I visited the toy brand on Tuesday. They sell through two supermarket chains that reopen the price every autumn. They want a toy quadcopter dressed as a ladybug, ready to fly, for beginners indoors and on calm days. Volume is 200,000 a year.

The aircraft, without transmitter and charger, may cost us 9 US dollars to make. The chains charge for every spare they list, so they want few different ones.

What they need:
- Eight minutes in the air on the pack they already sell, hovering on 11 W or less. The pack is one lithium polymer cell of 3.7 V and 500 mAh, 42 x 25 mm, 7 to 8 mm thick and 14 g, with a plug on two leads. Its protection opens at 10 A. The owner changes it without tools.
- Flying mass under 90 g, and lift on a fresh pack of at least 1.4 times the weight.
- It goes into their gift box fully assembled. The box is 280 x 280 x 65 mm inside.
- It survives a fall of 0.3 m onto its feet. Their test house counts that as 24 N on the middle of the aircraft.
- After a crash, the owner replaces a broken corner with one small screwdriver and no soldering.
- A blocked propeller must not cook its motor.
- The pilot can tell front from rear in the air, and the ladybug's back cannot go on the wrong way round.
- It obeys their present 2.4 GHz transmitter.

For whoever designs it: we are a toy moulding and assembly shop. The side slides in our moulds run only square to each other, and we have no trim dies.

**Design reasoning**

**What the brief fixes**

At about 82 g each rotor carries 20.5 g, or 0.2 N, in hover. The pack holds 0.5 Ah, so eight minutes using four fifths of it allows 3 A, or 11.1 W at 3.7 V. The brief's 11 W is the closer limit. In the fall, 24 N on the middle puts 6 N on each foot. With the arms square to its sides, the box allows each of them 140 mm from the centre.

**1. Large slow propellers, geared 6 : 1**

The cost aim rules out brushless motors with four speed controllers, so the motors are brushed and coreless, 7 x 20 mm.
- A small propeller straight on the motor is cheapest. At 55 mm across, ideal hover power is 1.2 W a rotor. With a propeller about half as good as ideal, four need some 10 W at the shafts. Small brushed motors cannot deliver that from 11 W.
- At 135 mm, ideal power falls to 0.49 W a rotor. The propeller then wants about 2.5 mN m at 3,900 rpm (estimated).
- The motor gives 3.7 V / 5,027 rad/s = 0.74 mN m per ampere. Driving the large propeller directly would take 3.4 A, more than the motor draws when blocked.
- Through 6 : 1 at 90 %, it takes 2.5 / 6 / 0.9 / 0.74 = 0.63 A, plus about 0.1 A of idle current.

The pinion has 11 teeth and the wheel 66, at module 0.3. The brass pinion comes fitted to the motor. The wheel is acetal, which runs dry on brass.

**2. Rotors 111 mm out, flying as an X**

Neighbouring shafts stand 157 mm apart, so the propeller circles clear each other by 22 mm. In plan they also clear the canopy, by about 3 mm, and the downwash misses it. The feet reach 126 mm out, so the aircraft is 252 mm across. With the blades turned square to their booms it packs inside that square.

The face looks between two arms, so all four motors share in pitch and roll. A plus layout would leave each correction to two motors. The two front propellers are red and the rear two black.

**3. Carbon booms, with everything breakable at their ends**

A one-piece moulded cross saves joints. But 6 N at 126 mm bends an arm with 6 x 97 = 580 N mm where it leaves the frame at 29 mm. A solid 3 mm square ABS arm would see about 130 MPa, roughly three times its strength. A thicker one would still make every crash cost a whole frame.

The booms are pultruded carbon tube, 3 mm square with a 2 mm bore. The same moment gives 580 / 3.6 = 160 MPa, which such tube bears easily: along its fibres it is good for more than 500 MPa. Two 0.6 mm wires run inside.

Each boom is glued 10 mm deep into its pod and clamped 16 mm deep in the frame by one screw. Both sockets are slit along their length, so a boom goes into either, and comes out of the frame again, with its plugs on. Pod with its bushes, boom and lead make one spare that fits any corner, whatever the colours of its wires; only the motor and propeller have a hand.

**4. One pod holds motor, gear, rotor and foot**

The centre distance of 11.55 mm decides how the gears run, so one ABS moulding holds both axes. The motor stands shaft down between three ribs, 6.92 mm across, in a 7.1 mm bore. A hood bears on its rim.

The rotor shaft is 1.97 mm steel in two sintered bronze bushes of 2 mm bore, 18.6 mm apart. Ball bearings would run more freely, but eight of them do not suit a 9 dollar aircraft. Thrust lifts the wheel's boss against the lower bush. The rotor floats 0.5 mm, and the 3.2 mm pinion covers the wheel's 2 mm face throughout.

A ring round the wheel, 1.5 mm clear of the teeth, covers them from outboard and continues down into the foot. Its lower edge rises toward the motor, so alone it would leave teeth within a child's reach there, from below, and from above between the spokes. The ring's top is therefore closed, 0.8 mm thick at its middle. A moulded cup with a 0.8 mm floor covers wheel and pinion from below and on the motor's side, 0.7 mm clear of the wheel's teeth. Two screws hold it to bosses on the ring, because the wheel goes in from below. On four arms all this adds about 4 g.

**5. A propeller that can be changed**

The polypropylene hub slides over two flats that carry the torque. A 1.2 mm side screw ends in a ring groove in the shaft and carries only the thrust, about 0.3 N. It finds the groove at any angle.

**6. A frame and a separate tray**

The four boom sockets need four mould slides, square to each other. A cell bay in the same moulding would need a slide at 45° to them, which our tools cannot have. So the tray is a second ABS moulding on two screws.

The cell slides in from the rear under a 3 mm foam pad. A latch would hold harder, but it would have to cope with packs of 7 to 8 mm. The pad does that by itself.

**7. A film canopy that fits one way**

A 1 mm moulded shell of 78 cm² would weigh 8 g. Formed 0.3 mm PVC weighs about 3 g. With no trim die, its notches are routed. They narrow to 2.3 mm and snap over the 3 mm booms. A finger on the frame reaches 42 mm forward; the canopy has room for that in its head but not in its tail.

**8. Current, wiring and board**

With 1.0 ohm windings and 0.2 ohm of wiring and switch per motor, four motors starting together draw 4.2 / (0.15 + 0.3) = 9.3 A, under the pack's 10 A. A blocked motor draws pulses of 3.1 A.

Each motor has its own switch and shunt on the 36 mm board, so the controller can stop it after 0.3 s. A bent quarter-wave wire is the aerial. The supply leads are pinched in a wall of the frame, to spare their solder joints.

**Making, at 200,000 a year**
- Frame, tray, pod, hood, belly cover and wheel cover: injection moulded ABS, with 1° of draft on most drawn walls. Pod, hood and both covers run at 800,000 a year.
- Main gear: moulded acetal, gated in the middle of the hub so that the teeth fill evenly.
- Propellers: moulded polypropylene, two moulds for the two hands, each run in red and black.
- Rotor shaft: cut from wire, with flats trimmed and groove and knurl rolled, then centreless ground in one pass. That asks for one diameter from end to end.
- Canopy: vacuum formed, trimmed, then routed on a nest.
- Pad die cut; aerial bent; board etched and reflowed.
- Bought: motors with pinions, booms, bushes, connectors, screws and cell.

**Assembly**
1. Stick the pad under the frame and screw on the tray.
2. Press the bushes into each pod, glue in the boom with its lead, and seat the motor's socket.
3. Push in the motor, fit and screw the hood, plug in, and close the belly cover.
4. Push the four arms into the frame and drive the clamp screws.
5. Screw down the board and plug in the arms.
6. Press each wheel on its shaft, pass the shaft up through the bushes, and fit the propeller and its screw. Then screw the wheel's cover on from below.
7. Snap on the canopy, slide in the cell and test the hover.

For a new arm, the owner unplugs the cell, takes off the canopy, unplugs the arms' leads, takes out the board's four screws to lift it off the wires, and loosens one clamp. Motor, hood, both covers and rotor move over to the new pod.

**Check against the brief**

These verdicts are for the aircraft without the hoops asked for below.
- Eight minutes: 0.5 Ah / 2.95 A = 10.2 min to empty, but only 8.1 min on the four fifths counted above, so there is hardly any reserve; to be tested.
- 11 W in hover: (4 x 0.73 A + 0.03 A for the board) x 3.7 V = 10.9 W estimated, a thin margin; to be tested.
- Mass under 90 g: about 82 g estimated, but the board's components aren't in the model; the first samples are to be weighed.
- Lift of 1.4 times the weight: about 128 g on a full cell, or 1.6 times; to be tested. It falls to about 98 g on a nearly empty one.
- Box: met, 252 x 252 x 57 mm, with the blades turned square to the booms.
- Fall of 0.3 m: the booms hold by calculation; the mouldings and glue joints are to be tested.
- Pack current: 9.3 A against 10 A, a thin margin; to be tested.
- Pack change without tools: to be tested at both ends of the thickness. An 8 mm pack passes under the canopy's rim with no clearance, so the rim must be cut higher at the rear, and a 7 mm pack squeezes the pad by only 0.5 mm.
- Corner replaced with one screwdriver: no soldering is needed; whether one driver suits both the 1.2 and the 1.4 mm screws is to be tested.
- Blocked propeller: the circuit allows it, but it depends on the controller's program; to be tested.
- Front and rear: met by colour.
- Canopy one way: turned round, it meets the finger by about 2 mm; whether the thin film can be forced over it is to be tested.
- Transmitter: the board has a 2.4 GHz receiver, but the brand must still tell us the transmitter's protocol for the controller's program; then to be tested.
- Few different spares: met for the arm, which is one for all corners; motors still come in two kinds and propellers in four.
- 9 dollars: not costed; parts, moulding and assembly must be priced before release. Brushed motors, plain bushes, one arm for all corners and the film canopy serve it.

Missed, and to be mended before release, because a child could be hurt: the blade tips are unguarded. The model still lacks the hoops and the resized booms and propellers described here:
- Blade tips: each propeller needs a fixed hoop round it. Even with the arms along the box's diagonals the propeller circles span 157 + 135 = 292 mm against 280 mm, so booms and propellers must be sized again with the hoops, and power, mass and lift worked out anew.

Weak spots still open: the propeller screw has only 1.7 mm of plastic to bite in. If it strips when propellers are changed, the hub needs a thicker boss there, with a longer screw. A blocked motor's pulses slightly exceed the 3 A rating of its connectors until the controller cuts in. Either the connectors' makers confirm that they may carry 3.1 A for 0.3 s, or larger ones must go in.

design.py (build123d, millimetres) builds the pieces and their assembly, and ends with product, the parts list, where each made piece names the folder of its shop programs. Its other words: bodies: what moves as one, the first standing still; joins: how the copies of a body hold; joints: a tree, each at 0 in the pose drawn; holds_by: the pair that keeps a setting, or hand, or load; couples: gears, screws, belts and cables; cables: drawn only; order: each copy with the way it comes from, and how far; show: about six seconds of the product at work; comes_out: pulls right out; yearly: how many are made in a year; spec: the ratings, loads, sizes and flows of such a product; drives: what moves each axis; balances: it walks, flies, swims or balances. Part 1 of 2:

FILE: design.py
"""Ladybug toy quadcopter: four geared brushed drives on carbon booms, under a formed canopy."""

import math
from functools import cache

from build123d import *


# Layout. Arms are counted from +x, anticlockwise; the face looks between the two red propellers.
ARM = 111  # centre to rotor shaft
BOOM_Z = 29
HEADING = 225
DRAFT = 1
WALL = 1
LEAD_IN = 0.3
ROTORS = ("rear left", "rear right", "front right", "front left")
SPIN = (-1, 1, -1, 1)  # 1: anticlockwise from above
BLADE_POSE = (90, 90, 93, 90)  # blades to their boom

# Boom: pultruded carbon tube
BOOM, BOOM_BORE = 3, 2
BOOM_FROM, BOOM_TO = 13, 84  # ends in the sockets
CLAMP_PLAY, GLUE_PLAY = 0.04, 0.1  # the frame's sockets are drawn shut by a screw, the pod's is glued
SLIT = 1  # each socket is slit from end to end, so that a boom goes in with its lead and plugs on

# Spur stage, 6 : 1
MODULE, PINION_TEETH, GEAR_TEETH = 0.3, 11, 66
PRESSURE_ANGLE, SHIFT = 20, 0.3  # the pinion is shifted out and the wheel in
PINION_BACKLASH, GEAR_BACKLASH = 0.02, 0.06
PINION_Z, PINION_L = 17.3, 3.2
GEAR_Z, GEAR_FACE, GEAR_WEB, GEAR_RIM_R = 17.6, 2, 1, 8.5
GEAR_HUB_D, GEAR_HUB_BELOW, GEAR_HUB_ABOVE, GEAR_TIGHT = 4.4, 2.2, 2.5, 0.08  # tight on the knurl's crests
GEAR_HOLES, GEAR_HOLE_D, GEAR_HOLE_R, GEAR_HOLE_TIP = 5, 4.2, 5.7, (3.6, 0.7)  # drops; the tip: its centre and radius

# Coreless motor 7 x 20, shaft down, sold with its pinion on
MOTOR_D, MOTOR_L, MOTOR_SHAFT, MOTOR_SHAFT_OUT, MOTOR_NOSE = 7, 20, 1, 5, 2.5
MOTOR_X = -MODULE * (PINION_TEETH + GEAR_TEETH) / 2
MOTOR_Z, MOTOR_CAP_IN = 21.5, 0.4

# Rotor shaft and its two bushes
SHAFT_D, SHAFT_L, SHAFT_CHAMFER = 1.97, 33, 0.2
SHAFT_Z = GEAR_Z - GEAR_HUB_BELOW + WALL
KNURL_L = 3.4  # a diamond knurl at the foot; its crests are ground with the shank, and the wheel's plastic fills its valleys
FLATS, FLATS_L, FLATS_PLAY = 1.5, 2.5, 0.04  # two flats at the top drive the propeller
CROSS_Z, GROOVE_D, GROOVE_W = 45.5, SHAFT_D - 0.35, 1  # the propeller's screw ends in a groove
BUSH_BORE, BUSH_D, BUSH_L, BUSH_PROUD = 2, 5, 2, 0.1  # ISO 2795
SEAT_D, SHAFT_WAY = BUSH_D - 0.06, 2.6

# Tapping screws: (thread, length)
SMALL_SCREW, HOOD_SCREW, BOARD_SCREW, CLAMP_SCREW = (1.2, 5), (1.2, 4), (1.4, 4), (1.4, 5)
PROP_SCREW = (1.2, 2.2)  # a set screw: its end seats in the shaft's groove before its head meets the hub
PILOT = 0.8  # of the thread
HEAD_POCKET, SCREW_WAY, CLAMP_WAY = 2.5, 1.4, 1.6

# Pod, about the rotor shaft, +x outward, z from the floor
NOSE_X, NOSE_HALF = -37, 2.7
KNEE_X, FLANK_END, FLANK = -26, -13, 4.6
BELLY_Z, DECK_Z = 22.3, 36.5
HOUSING_BLEND, RING_BLEND = 0.5, 0.4
COLLAR_R, COLLAR_Z, COLLAR_TOP = 4.5, 20.6, 37.5
MOTOR_SEAT, PINION_WAY = MOTOR_D + 0.1, 5
MOTOR_GRIP, GRIP_RIB_R = MOTOR_D - 0.08, 1.2  # three round ribs hold the can with about 20 N, so that a thumb pushes it out
WINDOW_Z, WINDOW_TOP = 23.5, 35.3
HEAD_R, HEAD_Z, HEAD_TOP = 3.5, 37.6, 41
BRIDGE_FROM, BRIDGE_TO = -7.4, -3.3
BRIDGE_EYE_X, BRIDGE_EYE = -5.3, (2.2, 4.4)
POST_IN, POST_OUT, POST_W = 1.9, 3.3, 2.8
HUB_R, HUB_TOP, HUB_CROWN = 3.6, 24, 0.8
SPOKE_W, SPOKE_ROOT_W, WEB_W = 1.1, 1.5, 2.4
GUSSET = ((6.5, 24.2), (4.2, 25.4), (3, 28))
RING_R, RING_IN, RING_TOP, RING_ROOF = 13, 11.95, 22.8, 0.8
TAIL_R, TAIL_IN = 6, 4.4  # where the ring closes round the motor
SWEEP = ((-17, 22.3), (-11, 20), (-6.5, 17.8), (-2.5, 14.7), (0.6, 10.2), (2.5, 5), (3.8, 1.1))
HEEL_X = 5.3
RAIL_OUT, RAIL_R, RAIL_LIP, RAIL_TOP = 2.4, 12.6, 1.7, 3  # the lip is a crescent, widest at the toe
STRUT_W, FOOT_WINDOW_TOP, FOOT_WINDOW_X, FOOT_WINDOW_R = 3, 17.4, (3, 7.5), (1.8, 1.3)
ROOM_FROM, ROOM_TO, ROOM_HALF = -32, -16, (2.4, 3.25)
CEILING, BULKHEAD_X = 1.1, -28.8
DECK_HOLE_X, DECK_HOLE_D = -20.3, 1.6
BOX_X, BOX_Y, BOX_Z = (-23.8, -16.5), -6.9, (29.2, 34.9)  # holder of the motor's socket; the plug stands out of its end
BOX_WALL, POCKET_IN, POCKET_PLAY = 0.9, -2.9, 0.2  # the pocket is open to the wiring room
PEG_AT, PEG_D, PEG_Z, BOSS_D = (-24.3, -2), 4.2, 18.6, 2.9
COVER_GAP = 0.15

# Gear cover: a cup inside the ring, on two screws
CUP_Z, CUP_TOP, CUP_WALL, CUP_LUG_W = 14.2, 20.4, 0.8, 3.2
CUP_SCREWS = ((-5.5, 12.8), (-5.5, -12.8))

# Hood over the motor
HOOD_SIDE = ((-23.7, DECK_Z), (-19, 46), (-9, 44.4), (-9, 42.7), (-15, 42.7), (-15.2, DECK_Z))
HOOD_HALF = (3.9, 2.9)  # at the deck, at the ridge
ROOF_SUNK, HOOD_BLEND = 0.5, 0.3  # the cheeks stand above the roof
HOOD_RIB_X, HOOD_RIB = -17.6, 1
DOWEL_Y, DOWEL_D, DOWEL_L, DOWEL_HOLE = 2.2, 0.9, 1, 1.1

# Propeller, about the top of its hub, blades along x
PROP_Z, PROP_R, PROP_TIP_R = 56, 67.5, 3
PROP_HUB_D, PROP_HUB_L, PROP_FLARE = 5.3, 14.8, (3.6, 2.6, 0.8)  # flare: radius, from and to under the top
PROP_BORE, PROP_VENT, PROP_VENT_L, PROP_NECK = 2, 1.5, 2, 1.1  # the neck under the vent leaves a floor for the shaft's end
BLADE_EDGE, BLADE_FLAT = 0.8, 0.4  # the edges are blunt, so that they fill
BLADE_FORM = ((0, 0), (0.08, 0.5), (0.3, 1), (0.65, 0.7), (1, 0))  # along the chord: share of the swell under the blade
# radius, leading edge, trailing edge, then the upper face's lift, slope and bow, and the thickness
BLADE_ROOT = ((0, 6.4, -6.4, 0, 0, 0.028, 1.7), (2, 6.4, -6.3, 0, 0.11, 0.027, 1.7), (4.5, 6.4, -6.3, 0.1, 0.16, 0.026, 1.6))
BLADE_FLARE = (BLADE_ROOT[-1], (8.5, 6.3, -9.5, 0.2, 0.15, 0.025, 1.55), (12.5, 6.2, -12.7, 0.3, 0.13, 0.024, 1.5))
BLADE_MAIN = (BLADE_FLARE[-1], (41, 5.4, -9.5, 0.7, 0.11, 0.023, 1.25), (69.5, 4.6, -6.3, 1.1, 0.1, 0.022, 1))

# Canopy, about the middle of its rim, +x forward: a body and a head, turned about one axis
CANOPY_Z, CANOPY_AXIS, CANOPY_WALL = 25, -2.5, 0.3
BODY_X, BODY_HALF, BODY_R = 2, 42.5, 33.5
FACE_X, FACE_HALF, FACE_R = 26, 18.5, 25.8
KEYHOLE_D, MOUTH_D, MOUTH_DROP = 4.3, 4, 3.45  # the waist between the two holes snaps over the boom

# Centre frame and cell tray, +x forward, z from the floor
PLATE, PLATE_Z, PLATE_CORNER = (43, 34), BOOM_Z - BOOM / 2 - WALL, 3
SOCKET_TO, SOCKET_OUT, CHANNEL_TO, CHANNEL_W = 29, 7.2, 11.8, 2.2
EAR_L, EAR_T, EAR_TOP, CLAMP_Z = 4, 1.5, 34.8, 33.1  # EAR_T: the ear under the screw's head
RIB_TOP, RING_RIB, END_RIB_X = 31.6, 2, 12.5
BAY_W, BAY_FLOOR, BAY_MOUTH, BAY_CORNER, STOP_WALL = 25.4, 17, 0.4, 0.5, 1.2
TRAY_SCREWS, LUG_W, LUG_T = ((6, 15.7), (-6, -15.7)), 5, 1.5
FLOOR_WINDOWS, FLOOR_WINDOW_W = ((-30, -12), (-8, 8), (12, 18)), 16
COMB_X, COMB_T, COMB_SLOT, LEAD_Z = -20.5, 1.5, 1.05, 29.2
KEY_TO, KEY_W, KEY_TOP, KEY_RIB = 42, (7, 3), 29, 1.2  # fits only into the canopy's head, so that the face looks forward
STAND_R, STAND_D, PILOT_L = 15, 3.2, 4.2

# Flight board
BOARD, BOARD_T, BOARD_Z, BOARD_CORNER, BOARD_HOLE = 36, 1, 33, 3, 1.6
MOUNTS = ((STAND_R, 0), (0, STAND_R), (-STAND_R, 0), (0, -STAND_R))
HEADER_X, HEADER_Y, HEADER_PITCH = 7, 14.9, 1.2
HEADERS = ((-HEADER_X, HEADER_Y), (-HEADER_X, -HEADER_Y), (HEADER_X, -HEADER_Y), (HEADER_X, HEADER_Y))  # in the order of ROTORS
HEADER, HEADER_BACK = (4.2, 4.5, 1.4), 2  # Molex Pico-EZmate 78171, two ways
BOARD_PLUG, PLUG_FLOOR, PLUG_KEY = (3, 3.7, 1.25), 0.3, (0.8, 0.4)
SUPPLY_PADS, SUPPLY_HOLE = ((-15.5, 9.5), (-15.5, 4.9)), 1.2  # plus, minus
AERIAL_AT, AERIAL_HOLE, AERIAL_D, AERIAL_BEND = (15.5, -6.5), 0.7, 0.6, 1.5
AERIAL_RISE, AERIAL_RUN, AERIAL_TAIL, AERIAL_TURN = 6, 26, 0.5, 75  # a quarter wave at 2.4 GHz

# Cell, its pad and the connectors
CELL, CELL_TAPE = (42, 25, 7.5), 4
CELL_FRONT = PLATE[0] / 2 - STOP_WALL
FOAM, FOAM_CORNER = (14, 14, 3), 1
MOTOR_SOCKET, SOCKET_LUG, LINK_PITCH = (4, 2, 3), (2, 0.6), 1.27
MOTOR_PLUG, PLUG_GRIP = (2.8, 1.2, 2.2), (2.4, 2, 5)  # the tongue
CELL_PLUG, CELL_SOCKET, CELL_NOSE = (5.5, 8.6, 5), (4, 6.6, 4.4), (3, 5, 2.8)
CELL_PLUG_AT, CELL_PLUG_TURN = (39.6, 3, 16.5), (57, 0, 25)
WIRE, MOTOR_WIRE, SUPPLY_WIRE, WIRE_SPAN = 0.6, 0.8, 1.2, 6  # 28 AWG in the booms, the motors' own leads, 22 AWG
LOOP_X, LOOP_Z = (-11.7, -6.4), 25.5  # the slack in the motor's leads

UP = (Align.CENTER, Align.CENTER, Align.MIN)
DOWN = (Align.CENTER, Align.CENTER, Align.MAX)
LEAN = math.tan(math.radians(DRAFT))
FAR = 50  # past any small piece


def outline(points, plane=Plane.XZ):
    """A closed outline through the points; on Plane.XZ they are (x, z)."""
    with BuildSketch(plane) as sketch:
        with BuildLine():
            Polyline(*points, close=True)
        make_face()
    return sketch.sketch


def block(x, y, z):
    """A box between two limits on each axis."""
    return Solid.make_box(x[1] - x[0], y[1] - y[0], z[1] - z[0], Plane((x[0], y[0], z[0])))


def drop(head, tail, z=0):
    """Two circles on the x axis, each (centre, radius), with their common tangents; the tail lies toward -x."""
    (x0, big), (x1, small) = head, tail
    cos = (big - small) / (x1 - x0)
    sin = math.sqrt(1 - cos * cos)
    a, b = (x0 + big * cos, big * sin), (x1 + small * cos, small * sin)
    with BuildSketch(Plane.XY.offset(z)) as sketch:
        with BuildLine():
            ThreePointArc((a[0], -a[1]), (x0 + big, 0), a)
            Line(a, b)
            ThreePointArc(b, (x1 - small, 0), (b[0], -b[1]))
            Line((b[0], -b[1]), (a[0], -a[1]))
        make_face()
    return sketch.sketch


def teardrop(big, small, z=0):
    """A circle round the rotor shaft and one round the motor, with their common tangents."""
    return drop((0, big), (MOTOR_X, small), z)


# ---------------------------------------------------------------- pod

def belly_line(x):
    """Height of the housing's underside."""
    return BELLY_Z + max(KNEE_X - x, 0) * (BOOM_Z - NOSE_HALF - BELLY_Z) / (KNEE_X - NOSE_X)


def deck_line(x):
    """Height of the housing's top."""
    return DECK_Z - max(KNEE_X - x, 0) * (DECK_Z - BOOM_Z - NOSE_HALF) / (KNEE_X - NOSE_X)


def housing_section(x, half):
    """The flanks lean in above and below a crease at the boom's height."""
    low, high = belly_line(x), deck_line(x)
    right = [(half - (BOOM_Z - low) * LEAN, low), (half, BOOM_Z), (half - (high - BOOM_Z) * LEAN, high)]
    with BuildSketch(Plane.YZ.offset(x)) as section:
        Polygon(*right, *[(-y, z) for y, z in reversed(right)], align=None)
        rows = section.vertices().group_by(Axis.Y)
        fillet(rows[0] + rows[-1], HOUSING_BLEND)
    return section.sketch


def room_plan(inset=0, z=COLLAR_Z):
    right = [(ROOM_FROM + inset, ROOM_HALF[0] - inset), (KNEE_X, ROOM_HALF[1] - inset), (ROOM_TO - inset, ROOM_HALF[1] - inset)]
    return outline([(x, -y) for x, y in right] + right[::-1], Plane.XY.offset(z))


@cache
def pod_room():
    """The wiring room, open below."""
    ceiling = [(x, deck_line(x) - CEILING) for x in (NOSE_X, KNEE_X, 0)]
    with BuildPart() as room:
        extrude(room_plan(), DECK_Z - COLLAR_Z, dir=(0, 0, 1), taper=DRAFT)
        extrude(outline([(NOSE_X, 0), *ceiling, (0, 0)]), FAR, both=True, mode=Mode.INTERSECT)
    return room.part


@cache
def under_ring_top():
    """All that lies under the ring's top face, which falls away to both sides."""
    edge = RING_TOP - FAR * LEAN
    with BuildPart() as under:
        extrude(outline([(-FAR, -1), (FAR, -1), (FAR, edge), (0, RING_TOP), (-FAR, edge)], Plane.YZ), FAR, both=True)
    return under.part


@cache
def ring_room():
    """The room for the wheel, open below; a roof between the spokes closes it above."""
    with BuildPart() as room:
        extrude(teardrop(RING_IN, TAIL_IN), RING_TOP - RING_ROOF, taper=DRAFT)
    return room.part


@cache
def foot_window():
    """One of the two windows between the three struts."""
    top_x, low_x = FOOT_WINDOW_X
    with BuildPart() as window:
        with BuildSketch(Plane.XZ.offset(STRUT_W / 2)) as side:
            Polygon((low_x, RAIL_TOP), (2 * RING_R, RAIL_TOP), (2 * RING_R, FOOT_WINDOW_TOP), (top_x, FOOT_WINDOW_TOP), align=None)
            fillet(side.vertices(), FOOT_WINDOW_R[0])
        extrude(amount=RING_R, taper=-DRAFT)
        fillet(window.faces().sort_by(Axis.Y)[-1].edges(), FOOT_WINDOW_R[1])
    return window.part


@cache
def pod_guard():
    """The ring round the gear, and the foot: three struts and a rail with a lip."""
    with BuildPart() as guard:
        extrude(teardrop(RING_R, TAIL_R), RING_TOP + 1)
        with BuildSketch(Plane.XZ.shift_origin((RAIL_OUT, 0, 0))) as lip:
            Polygon((RAIL_R - 3, 0), (RAIL_R, 0), (RAIL_R, RAIL_LIP - 0.3), (RAIL_R - 3, RAIL_LIP + 0.5), align=None)
            fillet(lip.vertices().group_by(Axis.X)[-1], 0.5)
        revolve(axis=Axis((RAIL_OUT, 0, 0), (0, 0, 1)))
        add(under_ring_top(), mode=Mode.INTERSECT)
        fillet([edge for edge in guard.edges() if edge.center().Z > RING_TOP - 1 and abs(edge.center().Y) > 1], RING_BLEND)
        add(ring_room(), mode=Mode.SUBTRACT)
        with BuildSketch(Plane.XZ):
            with BuildLine():
                sweep_line = Spline(*SWEEP)
                TangentArc(SWEEP[-1], (HEEL_X, 0), tangent=sweep_line % 1)
                Polyline((HEEL_X, 0), (HEEL_X, -1), (-FAR, -1), (-FAR, FAR), (SWEEP[0][0], FAR), SWEEP[0])
            make_face()
        extrude(amount=FAR, both=True, mode=Mode.SUBTRACT)
        add([foot_window(), foot_window().mirror(Plane.XZ)], mode=Mode.SUBTRACT)
    return guard.part


@cache
def pod_head():
    """Motor sleeve, bridge and the tower's head; one window from side to side leaves two collars."""
    with BuildPart() as head:
        extrude(teardrop(HEAD_R, COLLAR_R, WINDOW_Z + 1), HEAD_TOP - WINDOW_Z - 1)
        with Locations((MOTOR_X, 0, COLLAR_Z)):
            Cylinder(COLLAR_R, WINDOW_Z + 1 - COLLAR_Z, align=UP)
        above = [(-FAR, COLLAR_TOP), (BRIDGE_FROM, COLLAR_TOP), (BRIDGE_TO, HEAD_TOP), (BRIDGE_TO, FAR), (-FAR, FAR)]
        extrude(outline(above), FAR, both=True, mode=Mode.SUBTRACT)
        back = FLANK_END - 0.5
        window = [(back, WINDOW_Z), (RING_R, WINDOW_Z), (RING_R, HEAD_Z), (BRIDGE_TO, HEAD_Z), (BRIDGE_FROM, WINDOW_TOP), (back, WINDOW_TOP)]
        extrude(outline(window), RING_R, both=True, taper=-DRAFT, mode=Mode.SUBTRACT)
    return head.part


POCKET_X = (BOX_X[0] + BOX_WALL, BOX_X[1] + POCKET_PLAY)
POCKET_Y = (BOX_Y + BOX_WALL, BOX_Y + BOX_WALL + MOTOR_SOCKET[1] + POCKET_PLAY)
POCKET_Z = BOX_Z[0] + BOX_WALL + SOCKET_LUG[1]
LID_Z = POCKET_Z + MOTOR_SOCKET[2] + COVER_GAP
CONNECTOR = Pos(BOX_X[1], sum(POCKET_Y) / 2, POCKET_Z + MOTOR_SOCKET[2] / 2)


@cache
def motor_seat():
    """A bore that clears the can, less three ribs; the rib on the back wall takes the teeth's push."""
    bore, mouth = MOTOR_SEAT / 2, COLLAR_TOP - 1.5 * LEAD_IN
    with BuildPart() as seat:
        with Locations((0, 0, MOTOR_Z)):
            Cylinder(bore, COLLAR_TOP - MOTOR_Z, align=UP)
        with BuildPart():  # the back wall has draft
            with Locations((0, 0, WINDOW_Z)):
                Cone(bore, bore + 0.15, COLLAR_TOP - WINDOW_Z, align=UP)
            add(block((-FAR, FLANK_END + 0.2 - MOTOR_X), (-FAR, FAR), (0, FAR)), mode=Mode.INTERSECT)
        with PolarLocations(MOTOR_GRIP / 2 + GRIP_RIB_R, 3, 180):
            Cylinder(GRIP_RIB_R, FAR, align=UP, mode=Mode.SUBTRACT)
        revolve(outline([(0, COLLAR_Z), (PINION_WAY / 2, COLLAR_Z), (PINION_WAY / 2, mouth), (bore - LEAD_IN / 2, mouth),
                (bore + LEAD_IN, COLLAR_TOP), (bore + LEAD_IN, FAR), (0, FAR)]), Axis.Z)
    return seat.part


@cache
def pod_top_holes():
    """What opens upward: motor seat, upper bush seat, the socket's pocket with a well for its lug, and the small holes."""
    bush, seat_z = SEAT_D / 2, HEAD_TOP + BUSH_PROUD - BUSH_L
    with BuildPart() as holes:
        with Locations((MOTOR_X, 0, 0)):
            add(motor_seat())
        revolve(outline([(0, HEAD_Z - 1), (SHAFT_WAY / 2, HEAD_Z - 1), (SHAFT_WAY / 2 + 0.1, seat_z), (bush, seat_z),
                (bush, HEAD_TOP - LEAD_IN), (bush + LEAD_IN, HEAD_TOP), (bush + LEAD_IN, FAR), (0, FAR)]), Axis.Z)
        with BuildSketch(Plane.XY.offset(WINDOW_TOP - 1)):
            with Locations((BRIDGE_EYE_X, 0)):
                RectangleRounded(*BRIDGE_EYE, 0.8)
        extrude(amount=FAR - WINDOW_TOP, taper=-DRAFT)
        (x0, x1), y0, well = POCKET_X, POCKET_Y[0], BOX_X[1] - MOTOR_SOCKET[0] - POCKET_PLAY / 2
        add(block((well, well + SOCKET_LUG[0] + POCKET_PLAY), POCKET_Y, (POCKET_Z - SOCKET_LUG[1], POCKET_Z)))
        extrude(outline([(x0, y0), (x1, y0), (x1, POCKET_IN), (x0, POCKET_IN)], Plane.XY.offset(POCKET_Z)), COLLAR_TOP - POCKET_Z, taper=-DRAFT)
        for x, y, d in ((DECK_HOLE_X, 0, DECK_HOLE_D), (HOOD_RIB_X, 0, SCREW_WAY), (HOOD_RIB_X, DOWEL_Y, DOWEL_HOLE)):
            with Locations((x, y, DECK_Z - CEILING)):
                Cylinder(d / 2, FAR - DECK_Z, align=UP)
    return holes.part


@cache
def pod_lower_seat():
    bush, seat_z = SEAT_D / 2, COLLAR_Z - BUSH_PROUD + BUSH_L
    with BuildPart() as seat:
        revolve(outline([(0, COLLAR_Z), (bush + LEAD_IN, COLLAR_Z), (bush, COLLAR_Z + LEAD_IN), (bush, seat_z),
                (SHAFT_WAY / 2 + 0.1, seat_z), (SHAFT_WAY / 2, HUB_TOP + 2), (0, HUB_TOP + 2)]), Axis.Z)
    return seat.part


@cache
def boom_socket(depth, past, play):
    """A square socket along +x from its mouth at the origin, with a lead-in, and the wires' way past its floor."""
    with BuildPart() as socket:
        with BuildSketch(Plane.YZ):
            Rectangle(BOOM + play + 2 * LEAD_IN, BOOM + play + 2 * LEAD_IN)
        extrude(amount=LEAD_IN, taper=45)
        with BuildSketch(Plane.YZ):
            Rectangle(BOOM + play, BOOM + play)
        extrude(amount=depth)
        add(block((0, depth + past), (-BOOM_BORE / 2, BOOM_BORE / 2), (-BOOM_BORE / 2, BOOM_BORE / 2)))
    return socket.part


@cache
def socket_slit(depth, past, side):
    """From the socket's axis up (side 1) or down (-1), along the socket and the wires' way."""
    near, far, reach = SLIT / 2, SLIT / 2 + 4 * BOOM * LEAN / 2, side * 4 * BOOM
    with BuildPart() as slit:
        extrude(outline([(-near, 0), (near, 0), (far, reach), (-far, reach)], Plane.YZ), depth + past, dir=(1, 0, 0))
    return slit.part


POD_SOCKET = (BOOM_TO - ARM - NOSE_X, 1.3)
COVER_TOP = BELLY_Z + WALL


@cache
def make_pod():
    spoke_end = (RING_R + RING_IN) / 2
    with BuildPart() as pod:
        add(pod_head())
        loft([housing_section(NOSE_X, NOSE_HALF), housing_section(KNEE_X, FLANK), housing_section(FLANK_END, FLANK)], ruled=True)
        add(pod_guard())
        with BuildPart() as box:
            add(block(BOX_X, (BOX_Y, -ROOM_HALF[1]), BOX_Z))
            fillet(box.edges().filter_by(Axis.X).group_by(Axis.Y)[0], HOOD_BLEND)
        # The flank is set back where the plug stands and is drawn out
        with BuildSketch(Plane.XZ.offset(-POCKET_Y[1])):
            with Locations((BOX_X[1], CONNECTOR.position.Z)):
                Rectangle(FLANK_END - BOX_X[1] + LEAD_IN, PLUG_GRIP[2] + 2 * POCKET_PLAY, align=(Align.MIN, Align.CENTER))
        extrude(amount=BOOM, mode=Mode.SUBTRACT)
        # Tower: a hub on three spokes and a web, and two posts with the shaft in view between them
        revolve(outline([(0, COLLAR_Z), (HUB_R, COLLAR_Z), (HUB_R, HUB_TOP), (0, HUB_TOP + HUB_CROWN)]), Axis.Z)
        add(block((MOTOR_X + MOTOR_D / 2, -POST_OUT), (-WEB_W / 2, WEB_W / 2), (COLLAR_Z, WINDOW_Z - 0.2)))
        for side in (1, -1):
            ends = ((POST_IN, SPOKE_ROOT_W, WINDOW_Z), (spoke_end, SPOKE_W, RING_TOP - spoke_end * LEAN))
            loft([outline([(-w / 2, COLLAR_Z), (w / 2, COLLAR_Z), (w / 2, top), (-w / 2, top)], Plane.XZ.offset(side * y)) for y, w, top in ends], ruled=True)
        with BuildSketch(Plane.XZ):
            with BuildLine():
                Polyline(GUSSET[-1], (GUSSET[-1][0], COLLAR_Z), (spoke_end, COLLAR_Z), (spoke_end, RING_TOP - 0.05), GUSSET[0])
                ThreePointArc(*GUSSET)
            make_face()
        extrude(amount=SPOKE_W / 2, both=True)
        with BuildSketch(Plane.XY.offset(HUB_TOP - 0.5)):
            Circle(POST_OUT)
            Rectangle(FAR, POST_W, mode=Mode.INTERSECT)
            Rectangle(2 * POST_IN, FAR, mode=Mode.SUBTRACT)
        extrude(amount=HEAD_Z - HUB_TOP + 0.8)
        # Wiring room, with a bulkhead for the boom's end and a boss for the belly cover's screw
        add(pod_room(), mode=Mode.SUBTRACT)
        ribs = [(BULKHEAD_X, belly_line(BULKHEAD_X) + WALL), (KNEE_X, COVER_TOP), (KNEE_X + 0.2, DECK_Z - 0.5), (BULKHEAD_X - 0.2, deck_line(BULKHEAD_X) - 0.5)]
        extrude(outline(ribs), ROOM_HALF[1] + 0.2, both=True)
        with Locations((*PEG_AT, COVER_TOP)):
            Cone(BOSS_D / 2, BOSS_D / 2 + 0.13, DECK_Z - COVER_TOP - 0.5, align=UP)
            Cone(PILOT * SMALL_SCREW[0] / 2, PILOT * SMALL_SCREW[0] / 2 - 0.06, PILOT_L, align=UP, mode=Mode.SUBTRACT)
        # Two bosses on the ring's outside for the gear cover's screws
        with Locations(*[(x, y, CUP_Z + CUP_WALL) for x, y in CUP_SCREWS]):
            Cone(BOSS_D / 2, BOSS_D / 2 + 0.12, RING_TOP - WALL - CUP_Z - CUP_WALL, align=UP)
            Cone(PILOT * HOOD_SCREW[0] / 2, PILOT * HOOD_SCREW[0] / 2 - 0.06, PILOT_L, align=UP, mode=Mode.SUBTRACT)
        add([pod_top_holes(), pod_lower_seat()], mode=Mode.SUBTRACT)
        with Locations((NOSE_X, 0, BOOM_Z)):
            add([boom_socket(*POD_SOCKET, GLUE_PLAY), socket_slit(*POD_SOCKET, -1)], mode=Mode.SUBTRACT)
    return pod.part


def hood_end(inset=0):
    low, high = HOOD_HALF[0] - inset, HOOD_HALF[1] - inset
    return outline([(-low, DECK_Z), (low, DECK_Z), (high, HOOD_SIDE[1][1]), (-high, HOOD_SIDE[1][1])], Plane.YZ)


def roof_line(x):
    """Height of the roof's top, between the cheeks."""
    (x0, z0), (x1, z1) = HOOD_SIDE[1:3]
    return z0 - ROOF_SUNK + (x - x0) * (z1 - z0) / (x1 - x0)


@cache
def under_roof(depth):
    with BuildPart() as under:
        extrude(outline([(NOSE_X, DECK_Z), (0, DECK_Z), *[(x, roof_line(x) - depth) for x in (0, NOSE_X)]]), FAR, both=True)
    return under.part


@cache
def hood_room():
    """Between the cheeks and under the roof."""
    with BuildPart() as room:
        extrude(hood_end(WALL), FAR, both=True)
        add(under_roof(WALL), mode=Mode.INTERSECT)
    return room.part


LID_Y = (POCKET_Y[0] + COVER_GAP / 2, HOUSING_BLEND / 2 - FLANK, POCKET_IN - COVER_GAP)  # outer edge, step, inner edge


@cache
def make_hood():
    with BuildPart() as hood:
        with BuildSketch(Plane.XZ) as side:
            Polygon(*reversed(HOOD_SIDE), align=None)
            fillet(side.vertices().sort_by(Axis.Y)[-1], 1)
        extrude(amount=FAR, both=True)
        extrude(hood_end(), FAR, both=True, mode=Mode.INTERSECT)
        fillet([edge for edge in hood.edges() if abs(edge.center().Y) > WALL and max(v.Z for v in edge.vertices()) > HOOD_SIDE[2][1] + 0.1], HOOD_BLEND)
        add(hood_room(), mode=Mode.SUBTRACT)
        with BuildPart(mode=Mode.SUBTRACT):
            add(block((-FAR, 0), (WALL - HOOD_HALF[1], HOOD_HALF[1] - WALL), (DECK_Z, FAR)))
            add(under_roof(0), mode=Mode.SUBTRACT)
        # A cross wall behind the motor carries the screw's boss, a dowel, and a stop that bears on the motor's rim
        top, pilot = HOOD_SIDE[1][1] - WALL, PILOT * HOOD_SCREW[0] / 2
        half, wide = HOOD_RIB / 2, HOOD_RIB / 2 + (top - DECK_Z) * LEAN
        with BuildPart():
            extrude(outline([(HOOD_RIB_X - half, DECK_Z), (HOOD_RIB_X + half, DECK_Z), (HOOD_RIB_X + wide, top), (HOOD_RIB_X - wide, top)]), FAR, both=True)
            extrude(hood_end(WALL / 2), FAR, both=True, mode=Mode.INTERSECT)
            add(block((HOOD_RIB_X, MOTOR_X - MOTOR_D / 2 + WALL), (-half, half), (MOTOR_Z + MOTOR_L, top)))
            with Locations((HOOD_RIB_X, 0, DECK_Z)):
                Cone(BOSS_D / 2, BOSS_D / 2 + 0.1, top - DECK_Z, align=UP)
                Cone(pilot, pilot - 0.08, top - WALL - DECK_Z, align=UP, mode=Mode.SUBTRACT)
            add(under_roof(WALL / 2), mode=Mode.INTERSECT)
        with Locations((HOOD_RIB_X, DOWEL_Y, DECK_Z)):
            Cone(DOWEL_D / 2 - 0.1, DOWEL_D / 2, DOWEL_L, align=DOWN)
        # The lid fills the top of the pocket, flush with the box and the flank; it holds the socket down and clocks the hood
        out, step, inner = LID_Y
        lid = [(out, LID_Z), (inner, LID_Z), (inner, DECK_Z), (step + 0.05, DECK_Z), (step, BOX_Z[1]), (out, BOX_Z[1])]
        extrude(outline(lid, Plane.YZ.offset(POCKET_X[0] + COVER_GAP)), BOX_X[1] - POCKET_X[0] - COVER_GAP, dir=(1, 0, 0))
    return hood.part


@cache
def make_belly_cover():
    """Closes the wiring room; its screw is sunk in the round peg under the pod."""
    under = [(x, belly_line(x)) for x in (NOSE_X, KNEE_X, 0)]
    with BuildPart() as cover:
        extrude(room_plan(COVER_GAP + 0.05), BOOM_Z - COLLAR_Z, dir=(0, 0, 1))  # the plate between the flanks
        extrude(outline(under + [(x, z + WALL) for x, z in reversed(under)]), FAR, both=True, mode=Mode.INTERSECT)
        with Locations((*PEG_AT, PEG_Z)):
            Cone(PEG_D / 2, PEG_D / 2 + 0.07, BELLY_Z - PEG_Z, align=UP)
        fillet(cover.edges().group_by(Axis.Z)[0], 0.3)
        with Locations((*PEG_AT, PEG_Z)):
            Cylinder(HEAD_POCKET / 2, BELLY_Z - PEG_Z - WALL, align=UP, mode=Mode.SUBTRACT)
            Cylinder(SCREW_WAY / 2, FAR, align=UP, mode=Mode.SUBTRACT)
    return cover.part


@cache
def make_gear_cover():
    """A cup under wheel and pinion; its wall is higher toward the motor, where the ring leaves the teeth bare."""
    inset, floor = COVER_GAP + CUP_Z * LEAN, CUP_Z + CUP_WALL
    screw_x, screw_y = CUP_SCREWS[0]
    with BuildPart() as cover:
        extrude(teardrop(RING_IN - inset, TAIL_IN - inset, CUP_Z), CUP_TOP - CUP_Z, taper=DRAFT)
        extrude(teardrop(RING_IN - inset - CUP_WALL, TAIL_IN - inset - CUP_WALL, floor), CUP_TOP - CUP_Z, taper=-DRAFT, mode=Mode.SUBTRACT)
        add(block((screw_x, FAR), (-FAR, FAR), (GEAR_Z, FAR)), mode=Mode.SUBTRACT)
        with BuildSketch(Plane.XY.offset(CUP_Z)):  # the floor runs out into two lugs
            with Locations((screw_x, 0)):
                SlotCenterToCenter(2 * screw_y, CUP_LUG_W, rotation=90)
        extrude(amount=CUP_WALL)
        with Locations(*[(x, y, floor) for x, y in CUP_SCREWS]):
            Hole(SCREW_WAY / 2, CUP_WALL)
    return cover.part


# ---------------------------------------------------------------- drive

def toothed(teeth, shift, backlash):
    """Involute spur teeth, the first on +x."""
    alpha, pitch = math.radians(PRESSURE_ANGLE), MODULE * teeth / 2
    base, tip, root = pitch * math.cos(alpha), pitch + MODULE * (1 + shift), pitch - MODULE * (1.25 - shift)
    thick = MODULE * (math.pi / 2 + 2 * shift * math.tan(alpha)) - backlash
    start = max(base, root)

    def flank(r, middle, side):
        roll = math.acos(min(base / r, 1))
        turn = middle + side * (thick / (2 * pitch) + math.tan(alpha) - alpha - math.tan(roll) + roll)
        return r * math.cos(turn), r * math.sin(turn)

    with BuildSketch() as wheel:
        with BuildLine():
            for k in range(teeth):
                middle, step = 2 * math.pi * k / teeth, 2 * math.pi / teeth
                radii = (start, (start + tip) / 2, tip)
                ThreePointArc(*[flank(r, middle, -1) for r in radii])
                Line(flank(tip, middle, -1), flank(tip, middle, 1))
                ThreePointArc(*[flank(r, middle, 1) for r in reversed(radii)])
                gap = [flank(root, middle, 1), flank(root, middle + step, -1)]
                Polyline(*([flank(start, middle, 1), *gap, flank(start, middle + step, -1)] if start > root else gap))
        make_face()
    return wheel.sketch


@cache
def make_main_gear():
    """Teeth from z = 0 up; the bore is closed below, so the shaft has a stop."""
    hub, (tip_x, tip_r) = GEAR_HUB_D / 2, GEAR_HOLE_TIP
    with BuildPart() as gear:
        extrude(toothed(GEAR_TEETH, -SHIFT, GEAR_BACKLASH), GEAR_FACE)
        recess = (GEAR_FACE - GEAR_WEB) / 2
        for z in (0, GEAR_FACE - recess):
            with Locations((0, 0, z)):
                Cylinder(GEAR_RIM_R, recess, align=UP, mode=Mode.SUBTRACT)
        revolve(outline([(0, -GEAR_HUB_BELOW), (hub - 0.1, -GEAR_HUB_BELOW), (hub, recess), (hub, recess + GEAR_WEB), (hub - 0.05, GEAR_HUB_ABOVE), (0, GEAR_HUB_ABOVE)]), Axis.Z)
        fillet([edge for z in (recess, recess + GEAR_WEB) for edge in gear.edges().filter_by(GeomType.CIRCLE) if abs(edge.center().Z - z) < 0.01], GEAR_WEB / 4)
        with Locations((0, 0, GEAR_HUB_ABOVE)):
            CounterSinkHole((SHAFT_D - GEAR_TIGHT) / 2, SHAFT_D / 2 + LEAD_IN, GEAR_Z + GEAR_HUB_ABOVE - SHAFT_Z, 90)
        with BuildSketch():
            with PolarLocations(0, GEAR_HOLES):
                add(drop((GEAR_HOLE_R, GEAR_HOLE_D / 2), (tip_x, tip_r)))
        extrude(amount=GEAR_FACE, mode=Mode.SUBTRACT)
    return gear.part


@cache
def make_rotor_shaft():
    """A pin of one diameter, knurled at its foot, with two flats at its top and a groove for the propeller's screw."""
    with BuildPart() as shaft:
        Cylinder(SHAFT_D / 2, SHAFT_L, align=UP)
        chamfer(shaft.edges().filter_by(GeomType.CIRCLE), SHAFT_CHAMFER)
        with Locations(*[(0, side * (FLATS + SHAFT_D) / 2, SHAFT_L - FLATS_L) for side in (1, -1)]):
            Box(SHAFT_D, SHAFT_D, FLATS_L, align=UP, mode=Mode.SUBTRACT)
        with BuildSketch(Plane.XY.offset(CROSS_Z - SHAFT_Z)):
            Circle(SHAFT_D)
            Circle(GROOVE_D / 2, mode=Mode.SUBTRACT)
        extrude(amount=GROOVE_W / 2, both=True, mode=Mode.SUBTRACT)
    return shaft.part


def blade_top(row, y):
    lift, slope, bow = row[3:6]
    return lift + slope * y - bow * y * y


def opposite(row):
    """The same station on the other blade."""
    r, lead, trail, lift, slope, bow, thick = row
    return -r, -trail, -lead, lift, -slope, bow, thick


def blade_section(row, even=False):
    """A cambered section with a narrow land at each edge; over the hub it swells evenly."""
    r, lead, trail, thick = *row[:3], row[6]
    form = [(k / 4, math.sin(math.pi * k / 4)) for k in range(5)] if even else BLADE_FORM
    upper = [(y, blade_top(row, y)) for y in (lead + (trail - lead) * share for share, _ in form)]
    under = [(lead - BLADE_FLAT + (trail - lead + 2 * BLADE_FLAT) * share, swell) for share, swell in form]
    lower = [(y, blade_top(row, y) - BLADE_EDGE - swell * (thick - BLADE_EDGE)) for y, swell in under]
    with BuildSketch(Plane.YZ.offset(r)) as section:
        with BuildLine():
            Spline(*upper)
            Polyline(upper[-1], (trail, lower[-1][1]), lower[-1])
            Spline(*reversed(lower))
            Polyline(lower[0], (lead, lower[0][1]), upper[0])
        make_face()
    return section.sketch


BLADE_MIDDLE = (*map(opposite, BLADE_ROOT[:0:-1]), *BLADE_ROOT)


@cache
def blade():
    with BuildPart() as part:
        loft([blade_section(row) for row in BLADE_MAIN])
        lead, trail = BLADE_MAIN[-1][1:3]
        with BuildSketch(Plane.XY.offset(-FAR / 2)):  # the tip and its two round corners
            with Locations((PROP_R - PROP_TIP_R, 0)):
                Rectangle(FAR, FAR, align=(Align.MIN, Align.CENTER))
            with Locations((PROP_R, (lead + trail) / 2 - 0.2)):
                RectangleRounded(FAR, lead - trail + 0.9, PROP_TIP_R, align=(Align.MAX, Align.CENTER), mode=Mode.SUBTRACT)
        extrude(amount=FAR, mode=Mode.SUBTRACT)
        loft([blade_section(row, row is BLADE_FLARE[0]) for row in BLADE_FLARE])
    return part.part


@cache
def propeller_bore():
    """A lead-in, a round part, and two ramps to the flats. The hub goes on until its floor meets the shaft's end; its screw then faces the groove."""
    r, mouth, floor = PROP_BORE / 2, -PROP_HUB_L, SHAFT_Z + SHAFT_L - PROP_Z
    flat, ramp = (FLATS + FLATS_PLAY) / 2, floor - FLATS_L
    with BuildPart() as bore:
        revolve(outline([(0, mouth), (r + LEAD_IN, mouth), (r, mouth + LEAD_IN), (r, floor), (0, floor)]), Axis.Z)
        cheek = [(PROP_BORE, ramp + LEAD_IN / 2), (r + 0.05, ramp + LEAD_IN / 2), (flat, ramp + 2 * LEAD_IN), (flat, floor), (PROP_BORE, floor)]
        for side in (1, -1):
            extrude(outline([(side * y, z) for y, z in cheek], Plane.YZ), PROP_BORE, both=True, mode=Mode.SUBTRACT)
        with Locations((0, 0, floor)):
            Cone(PROP_NECK / 2, PROP_NECK / 2 - 0.05, -PROP_VENT_L - floor + LEAD_IN, align=UP)
    return bore.part


@cache
def make_propeller_ccw():
    hub, (flare, flare_from, flare_to) = PROP_HUB_D / 2, PROP_FLARE
    with BuildPart() as prop:
        loft([blade_section(row, True) for row in BLADE_MIDDLE])
        with PolarLocations(0, 2):
            add(blade())
        revolve(outline([(0, -PROP_HUB_L), (hub - LEAD_IN, -PROP_HUB_L), (hub, LEAD_IN - PROP_HUB_L), (hub + 0.15, -flare_from), (flare, -flare_to - 0.5), (0, -flare_to)]), Axis.Z)
        add(propeller_bore(), mode=Mode.SUBTRACT)
        with Locations((0, 0, -PROP_VENT_L)):
            Cylinder(PROP_VENT / 2, 2 * PROP_VENT_L, align=UP, mode=Mode.SUBTRACT)
        with Locations(Plane.XZ.shift_origin((0, 0, CROSS_Z - PROP_Z))):
            Cylinder(PILOT * PROP_SCREW[0] / 2, PROP_HUB_D, align=UP, mode=Mode.SUBTRACT)
    return prop.part


@cache
def make_propeller_cw():
    with BuildPart() as prop:
        add(make_propeller_ccw())
        mirror(about=Plane.YZ, mode=Mode.REPLACE)
    return prop.part


# ---------------------------------------------------------------- body

@cache
def dome(inset):
    """Body and head, whole, this far inside the canopy's skin."""
    with BuildPart() as part:
        with BuildSketch(Plane.XZ.shift_origin((0, 0, CANOPY_AXIS))):
            with Locations((BODY_X, 0)):
                Ellipse(BODY_HALF - inset, BODY_R - inset)
            with Locations((FACE_X, 0)):
                Ellipse(FACE_HALF - inset, FACE_R - inset)
            split(bisect_by=Plane.XZ, keep=Keep.TOP)
        revolve(axis=Axis((0, 0, CANOPY_AXIS), (1, 0, 0)))
    return part.part


BOOM_ANGLES = [90 * k - HEADING for k in range(4)]  # seen from the body, in the order of ROTORS
KEYHOLES = ((KEYHOLE_D, BOOM_Z - CANOPY_Z), (MOUTH_D, BOOM_Z - CANOPY_Z - MOUTH_DROP))


@cache
def make_canopy():
    with BuildPart() as canopy:
        add(dome(0))
        add(dome(CANOPY_WALL), mode=Mode.SUBTRACT)
        split(bisect_by=Plane.XY, keep=Keep.TOP)
        for angle in BOOM_ANGLES[:2]:
            with BuildSketch(Plane.YZ.rotated((0, 0, angle))):
                for d, z in KEYHOLES:
                    with Locations((0, z)):
                        Circle(d / 2)
            extrude(amount=FAR, both=True, mode=Mode.SUBTRACT)
    return canopy.part


PLATE_TOP = PLATE_Z + WALL
FRAME_SOCKET = (SOCKET_TO - BOOM_FROM, BOOM_FROM - CHANNEL_TO + 0.1)
SOCKET_PLACES = [Rot(0, 0, angle) * Pos(SOCKET_TO, 0, BOOM_Z) * Rot(0, 0, 180) for angle in BOOM_ANGLES]
CLAMP_PLACES = [place * Pos(EAR_L / 2, SLIT / 2 + EAR_T, CLAMP_Z - BOOM_Z) * Rot(-90, 0, 0) for place in SOCKET_PLACES]  # under each screw's head


@cache
def tray_block():
    with BuildPart() as tray:
        with BuildSketch(Plane.XY.offset(BAY_FLOOR - WALL)):
            Rectangle(PLATE[0], BAY_W + 2 * WALL)
        extrude(amount=PLATE_Z - BAY_FLOOR + WALL, taper=-DRAFT)
        fillet([edge for edge in tray.edges() if edge.center().Z < PLATE_Z - WALL and edge.center().X > -WALL], BAY_CORNER + WALL)
    return tray.part


@cache
def cell_bay():
    """The room for the cell: walls and floor run smooth from a flared mouth at the rear to the stop."""
    with BuildPart() as bay:
        with BuildSketch(Plane.XY.offset(BAY_FLOOR)):
            with Locations((CELL_FRONT, 0)):
                Rectangle(2 * PLATE[0], BAY_W, align=(Align.MAX, Align.CENTER))
        extrude(amount=PLATE_Z - BAY_FLOOR, taper=-DRAFT)
        fillet([edge for edge in bay.edges() if edge.center().Z < PLATE_Z - WALL and edge.center().X > -PLATE[0]], BAY_CORNER)
        for x, grown in ((3 * BAY_MOUTH - PLATE[0] / 2, -BAY_MOUTH / 3), (-BAY_MOUTH - PLATE[0] / 2, BAY_MOUTH)):
            low, half = BAY_FLOOR - grown, BAY_W / 2 + grown
            high = half + (PLATE_Z - low) * LEAN
            with BuildSketch(Plane.YZ.offset(x)) as section:
                Polygon((-half, low), (half, low), (high, PLATE_Z), (-high, PLATE_Z), align=None)
                fillet(section.vertices().group_by(Axis.Y)[0], BAY_CORNER + grown)
        loft()
        add(tray_block(), mode=Mode.INTERSECT)
    return bay.part


@cache
def make_cell_tray():
    """Screwed under the frame's plate. In one piece with the frame it would need a slide at 45 degrees to the sockets' slides"""
    with BuildPart() as tray:
        add(tray_block())
        with BuildSketch(Plane.XY.offset(PLATE_Z)):
            for x, y in TRAY_SCREWS:
                with Locations((x, y - math.copysign(LUG_W / 2, y))):
                    RectangleRounded(LUG_W, 2 * LUG_W - WALL, LUG_W / 2 - WALL)
        extrude(amount=-LUG_T)
        add(cell_bay(), mode=Mode.SUBTRACT)
        with BuildSketch(Plane.XY.offset(BAY_FLOOR + WALL)):
            for x0, x1 in FLOOR_WINDOWS:
                with Locations(((x0 + x1) / 2, 0)):
                    RectangleRounded(x1 - x0, FLOOR_WINDOW_W, WALL)
        extrude(amount=-3 * WALL, taper=-DRAFT, mode=Mode.SUBTRACT)
        with Locations(*[(x, y, PLATE_Z) for x, y in TRAY_SCREWS]):
            Hole(CLAMP_WAY / 2, LUG_T)
    return tray.part


@cache
def clamp_hole():
    """From under the screw's head along -z: clear through the first ear, a pilot through the second."""
    with BuildPart() as hole:
        Cylinder(CLAMP_WAY / 2, EAR_T + SLIT / 2, align=DOWN)
        Cylinder(PILOT * CLAMP_SCREW[0] / 2, SOCKET_OUT, align=DOWN)
        Cylinder(CLAMP_WAY / 2, LEAD_IN, align=UP)
    return hole.part


@cache
def make_frame():
    """A plate with four clamping sockets, a cross and a ring of ribs between them, four stands for the board and two bosses for the cell's tray."""
    leads = [y for _, y in SUPPLY_PADS]
    with BuildPart() as frame:
        with BuildSketch(Plane.XY.offset(PLATE_Z)):
            RectangleRounded(*PLATE, PLATE_CORNER)
            Polygon((STAND_R, -KEY_W[0] / 2), (KEY_TO, -KEY_W[1] / 2), (KEY_TO, KEY_W[1] / 2), (STAND_R, KEY_W[0] / 2), align=None)
        extrude(amount=WALL)
        # The arms' bending moments meet in the ribs
        with BuildSketch(Plane.XY.offset(PLATE_Z)):
            with Locations((0, STAND_R), (0, -STAND_R)):
                Rectangle(2 * STAND_R, RING_RIB)
            with Locations((END_RIB_X, 0), (-END_RIB_X, 0)):
                Rectangle(RING_RIB, 2 * END_RIB_X)
            for angle in BOOM_ANGLES[:2]:
                Rectangle(2 * SOCKET_TO, SOCKET_OUT, rotation=angle)
            with PolarLocations(CHANNEL_TO, 4, BOOM_ANGLES[0]):
                Rectangle(CHANNEL_TO - SOCKET_OUT / 2, CHANNEL_W, align=(Align.MAX, Align.CENTER), mode=Mode.SUBTRACT)
            Rectangle(CHANNEL_W, CHANNEL_W, rotation=BOOM_ANGLES[0], mode=Mode.SUBTRACT)
            # A wall, tied to the ribs, pinches the supply leads, so that a pull on the plug spares their solder joints
            with Locations((COMB_X, -COMB_T / 2)):
                Rectangle(COMB_T, max(leads) + 2 * COMB_T + COMB_SLOT / 2, align=(Align.CENTER, Align.MIN))
            with Locations((COMB_X, 0), (COMB_X, sum(leads) / 2)):
                Rectangle(-END_RIB_X - COMB_X, COMB_T, align=(Align.MIN, Align.CENTER))
        extrude(amount=RIB_TOP - PLATE_Z, taper=DRAFT)
        with BuildSketch(Plane.XY.offset(LEAD_Z - SUPPLY_WIRE / 2)):
            with Locations(*[(COMB_X, y) for y in leads]):
                Rectangle(2 * COMB_T, COMB_SLOT)
        extrude(amount=RIB_TOP - PLATE_TOP, taper=-DRAFT / 2, mode=Mode.SUBTRACT)
        with BuildPart():  # the key's rib
            with BuildSketch(Plane.XY.offset(PLATE_TOP)):
                with Locations((END_RIB_X, 0)):
                    Rectangle(KEY_TO - END_RIB_X, KEY_RIB, align=(Align.MIN, Align.CENTER))
            extrude(amount=RIB_TOP - PLATE_TOP, taper=DRAFT)
            extrude(outline([(STAND_R, RIB_TOP), (KEY_TO, KEY_TOP), (KEY_TO, FAR), (STAND_R, FAR)]), FAR, both=True, mode=Mode.SUBTRACT)
        with Locations(*[(x, y, PLATE_TOP) for x, y in MOUNTS]):
            Cone(STAND_D / 2 + 0.1, STAND_D / 2, BOARD_Z - PLATE_TOP, align=UP)
        with Locations(*[(x, y, BOARD_Z) for x, y in MOUNTS]):
            Hole(PILOT * BOARD_SCREW[0] / 2, PILOT_L)
        with Locations(*[(x, y, PLATE_Z) for x, y in TRAY_SCREWS]):
            Cone(STAND_D / 2 + 0.1, STAND_D / 2, RIB_TOP - PLATE_Z, align=UP)
            Cylinder(PILOT * CLAMP_SCREW[0] / 2, PILOT_L, align=UP, mode=Mode.SUBTRACT)
        # Each socket ends in two ears, and a screw across the slit draws it onto the boom
        edge = (RIB_TOP - PLATE_Z) * LEAN + 0.02
        with BuildSketch(Plane.XY.offset(RIB_TOP)):
            with PolarLocations(0, 4, BOOM_ANGLES[0]):
                with Locations((SOCKET_TO - EAR_L / 2, SOCKET_OUT / 2 - edge)):
                    Rectangle(EAR_L - 2 * edge, SOCKET_OUT / 2 - edge + SLIT / 2 + EAR_T, align=(Align.CENTER, Align.MAX))
        extrude(amount=EAR_TOP - RIB_TOP, taper=DRAFT / 2)
        with Locations(*SOCKET_PLACES):
            add([boom_socket(*FRAME_SOCKET, CLAMP_PLAY), socket_slit(*FRAME_SOCKET, 1)], mode=Mode.SUBTRACT)
        with Locations(*CLAMP_PLACES):
            add(clamp_hole(), mode=Mode.SUBTRACT)
    return frame.part


def make_flight_board():
    with BuildPart() as board:
        with BuildSketch():
            RectangleRounded(BOARD, BOARD, BOARD_CORNER)
            for places, d in ((MOUNTS, BOARD_HOLE), (SUPPLY_PADS, SUPPLY_HOLE), ([AERIAL_AT], AERIAL_HOLE)):
                with Locations(*places):
                    Circle(d / 2, mode=Mode.SUBTRACT)
        extrude(amount=BOARD_T)
    return board.part


def make_aerial():
    """Bare wire, soldered through the board; z = 0 is the board's top."""
    with BuildPart() as aerial:
        with BuildLine(Plane.XZ):
            FilletPolyline((0, -BOARD_T - AERIAL_TAIL), (0, AERIAL_RISE), (AERIAL_RUN, AERIAL_RISE), radius=AERIAL_BEND)
        with BuildSketch(Plane.XY.offset(-BOARD_T - AERIAL_TAIL)):
            Circle(AERIAL_D / 2)
        sweep()
    return aerial.part


def make_cell_pad():
    with BuildPart() as pad:
        with BuildSketch():
            RectangleRounded(*FOAM[:2], FOAM_CORNER)
        extrude(amount=FOAM[2])
    return pad.part


# ---------------------------------------------------------------- bought parts

def make_boom():
    with BuildPart() as boom:
        with BuildSketch(Plane.YZ):
            RectangleRounded(BOOM, BOOM, 0.2)
            Rectangle(BOOM_BORE, BOOM_BORE, mode=Mode.SUBTRACT)
        extrude(amount=BOOM_TO - BOOM_FROM)
    return boom.part


def make_motor_can():
    """The front face lies on z = 0, the shaft points to +z."""
    with BuildPart() as can:
        Cylinder(MOTOR_D / 2, MOTOR_L, align=DOWN)
        fillet(can.edges().group_by(Axis.Z)[-1], 0.4)
        Cylinder(MOTOR_NOSE / 2, 0.5, align=UP)
        with Locations((0, 0, -MOTOR_L)):
            Cylinder(MOTOR_D / 2 - 0.5, MOTOR_CAP_IN, align=UP, mode=Mode.SUBTRACT)
        with Locations((0, 0, 0.5)):
            Hole(MOTOR_SHAFT / 2 + 0.03, MOTOR_L - 1.5)
    return can.part


def make_motor_shaft():
    with BuildPart() as shaft:
        with Locations((0, 0, MOTOR_SHAFT_OUT)):
            Cylinder(MOTOR_SHAFT / 2, MOTOR_SHAFT_OUT + MOTOR_L - 3, align=DOWN)
        chamfer(shaft.edges().group_by(Axis.Z)[-1], 0.1)
    return shaft.part


def make_pinion():
    with BuildPart() as pinion:
        extrude(toothed(PINION_TEETH, SHIFT, PINION_BACKLASH), PINION_L)
        Hole(MOTOR_SHAFT / 2)
    return pinion.part


def make_bush():
    with BuildPart() as bush:
        Cylinder(BUSH_D / 2, BUSH_L, align=UP)
        Hole(BUSH_BORE / 2)
        chamfer(bush.edges().filter_by(GeomType.CIRCLE), 0.15)
    return bush.part

def make_tapping_screw(d, length, pointed=True):
    """Pan head with a cross recess; the face that bears lies on z = 0."""
    head, high = 0.96 * d, 0.83 * d
    tip, taper = (0.1 * d, 0.8 * d) if pointed else (0.3 * d, 0.3 * d)
    with BuildPart() as screw:
        revolve(outline([(0, -length), (tip, -length), (d / 2, taper - length), (d / 2, 0), (head, 0), (head, high), (0, high)]), Axis.Z)
        fillet(screw.edges().filter_by(GeomType.CIRCLE).group_by(Axis.Z)[-1], 0.4 * high)
        with Locations((0, 0, high)):
            for turn in (0, 90):
                Box(d, 0.22 * d, high, rotation=(0, 0, turn), mode=Mode.SUBTRACT)
    return screw.part


def motor_tongue():
    """The part of the plug that enters the socket; one cut corner keys it."""
    with BuildPart() as tongue:
        Box(*MOTOR_PLUG, align=(Align.MAX, Align.CENTER, Align.CENTER))
        chamfer(tongue.edges().filter_by(Axis.X).group_by(Axis.Z)[-1].sort_by(Axis.Y)[0], 0.4)
    return tongue.part


def make_motor_socket():
    """Flat two-way socket with a lug under its back; its mouth lies on x = 0 and looks to +x."""
    length, wide, high = MOTOR_SOCKET
    with BuildPart() as socket:
        Box(*MOTOR_SOCKET, align=(Align.MAX, Align.CENTER, Align.CENTER))
        add(block((-length, SOCKET_LUG[0] - length), (-wide / 2, wide / 2), (-high / 2 - SOCKET_LUG[1], 0)))
        add(motor_tongue(), mode=Mode.SUBTRACT)
    return socket.part


def make_motor_plug():
    with BuildPart() as plug:
        Box(*PLUG_GRIP, align=(Align.MIN, Align.CENTER, Align.CENTER))
        fillet(plug.edges().filter_by(Axis.X), 0.3)
        add(motor_tongue())
    return plug.part


def make_board_plug():
    """In the header's coordinates: it snaps in from above, a key at its back sets its way round, and its wires leave toward +y."""
    (w, deep, high), end = BOARD_PLUG, HEADER[1] - HEADER_BACK
    with BuildPart() as plug:
        add(block((-w / 2, w / 2), (end - deep, end), (PLUG_FLOOR, PLUG_FLOOR + high)))
        add(block((-w / 2, PLUG_KEY[0] - w / 2), (end - deep - PLUG_KEY[1], end), (PLUG_FLOOR, PLUG_FLOOR + high)))
    return plug.part


def make_header():
    """Surface-mount header on z = 0, open above and toward +y."""
    with BuildPart() as header:
        add(block((-HEADER[0] / 2, HEADER[0] / 2), (-HEADER_BACK, HEADER[1] - HEADER_BACK), (0, HEADER[2])))
        add(make_board_plug(), mode=Mode.SUBTRACT)
    return header.part


def make_cell():
    """The pouch lies on z = 0, with its closed end on x = 0 and its tabs toward -x."""
    with BuildPart() as cell:
        add(block((CELL_TAPE - CELL[0], 0), (-CELL[1] / 2, CELL[1] / 2), (0, CELL[2])))
        fillet(cell.edges().filter_by(Axis.X), 2)
        chamfer(cell.faces().sort_by(Axis.X)[-1].edges(), 1.2)
    return cell.part


def make_cell_tape():
    with BuildPart() as tape:
        add(block((-CELL[0], CELL_TAPE - CELL[0]), (1 - CELL[1] / 2, CELL[1] / 2 - 1), (0.7, CELL[2] - 0.7)))
        fillet(tape.edges().filter_by(Axis.X), 1.5)
    return tape.part


def make_cell_plug():
    """Angled plug: its nose points to -x, and the leads leave toward +y."""
    with BuildPart() as plug:
        Box(*CELL_PLUG)
        chamfer(plug.edges(), 0.3)
        with Locations((-CELL_PLUG[0] / 2, 0, 0)):
            Box(*CELL_NOSE, align=(Align.MAX, Align.CENTER, Align.CENTER))
    return plug.part


def make_cell_socket():
    with BuildPart() as socket:
        with Locations((-CELL_PLUG[0] / 2, 0, 0)):
            Box(*CELL_SOCKET, align=(Align.MAX, Align.CENTER, Align.CENTER))
            Box(*CELL_NOSE, align=(Align.MAX, Align.CENTER, Align.CENTER), mode=Mode.SUBTRACT)
    return socket.part


# ---------------------------------------------------------------- places

BODY = Rot(0, 0, HEADING)
PODS = [Rot(0, 0, 90 * k) * Pos(ARM, 0, 0) for k in range(4)]
SHAFTS = [pod * Rot(0, 0, turn) for pod, turn in zip(PODS, BLADE_POSE)]
MOTORS = [pod * Pos(MOTOR_X, 0, MOTOR_Z) * Rot(180, 0, 0) for pod in PODS]
PINIONS = [pod * Pos(MOTOR_X, 0, PINION_Z) * Rot(0, 0, 180 - turn * GEAR_TEETH / PINION_TEETH) for pod, turn in zip(PODS, BLADE_POSE)]
ON_BOARD = BODY * Pos(0, 0, BOARD_Z + BOARD_T)
HEADER_PLACES = [ON_BOARD * Pos(x, y, 0) * Rot(0, 0, 0 if y > 0 else 180) for x, y in HEADERS]
CELL_PLACE = BODY * Pos(CELL_FRONT, 0, BAY_FLOOR)
PLUG_PLACE = Location(CELL_PLUG_AT, CELL_PLUG_TURN)

if __name__ == "__main__":
    boom, can, motor_shaft, pinion, bush = make_boom(), make_motor_can(), make_motor_shaft(), make_pinion(), make_bush()
    small_screw, hood_screw, board_screw, clamp_screw = (make_tapping_screw(*size) for size in (SMALL_SCREW, HOOD_SCREW, BOARD_SCREW, CLAMP_SCREW))
    prop_screw = make_tapping_screw(*PROP_SCREW, pointed=False)
    motor_socket, motor_plug, header, board_plug = make_motor_socket(), make_motor_plug(), make_header(), make_board_plug()
    assembly = Compound(children=[
        BODY * make_frame(),  # Centre frame-1
        BODY * Pos(0, 0, CANOPY_Z) * make_canopy(),  # Canopy-1
        BODY * Pos(0, 0, BOARD_Z) * make_flight_board(),  # Flight board-1
        *[ON_BOARD * Pos(x, y, 0) * board_screw for x, y in MOUNTS],  # Board screw
        *[place * header for place in HEADER_PLACES],  # Board header
        *[place * board_plug for place in HEADER_PLACES],  # Board plug
        ON_BOARD * Pos(*AERIAL_AT, 0) * Rot(0, 0, AERIAL_TURN) * make_aerial(),  # Aerial-1
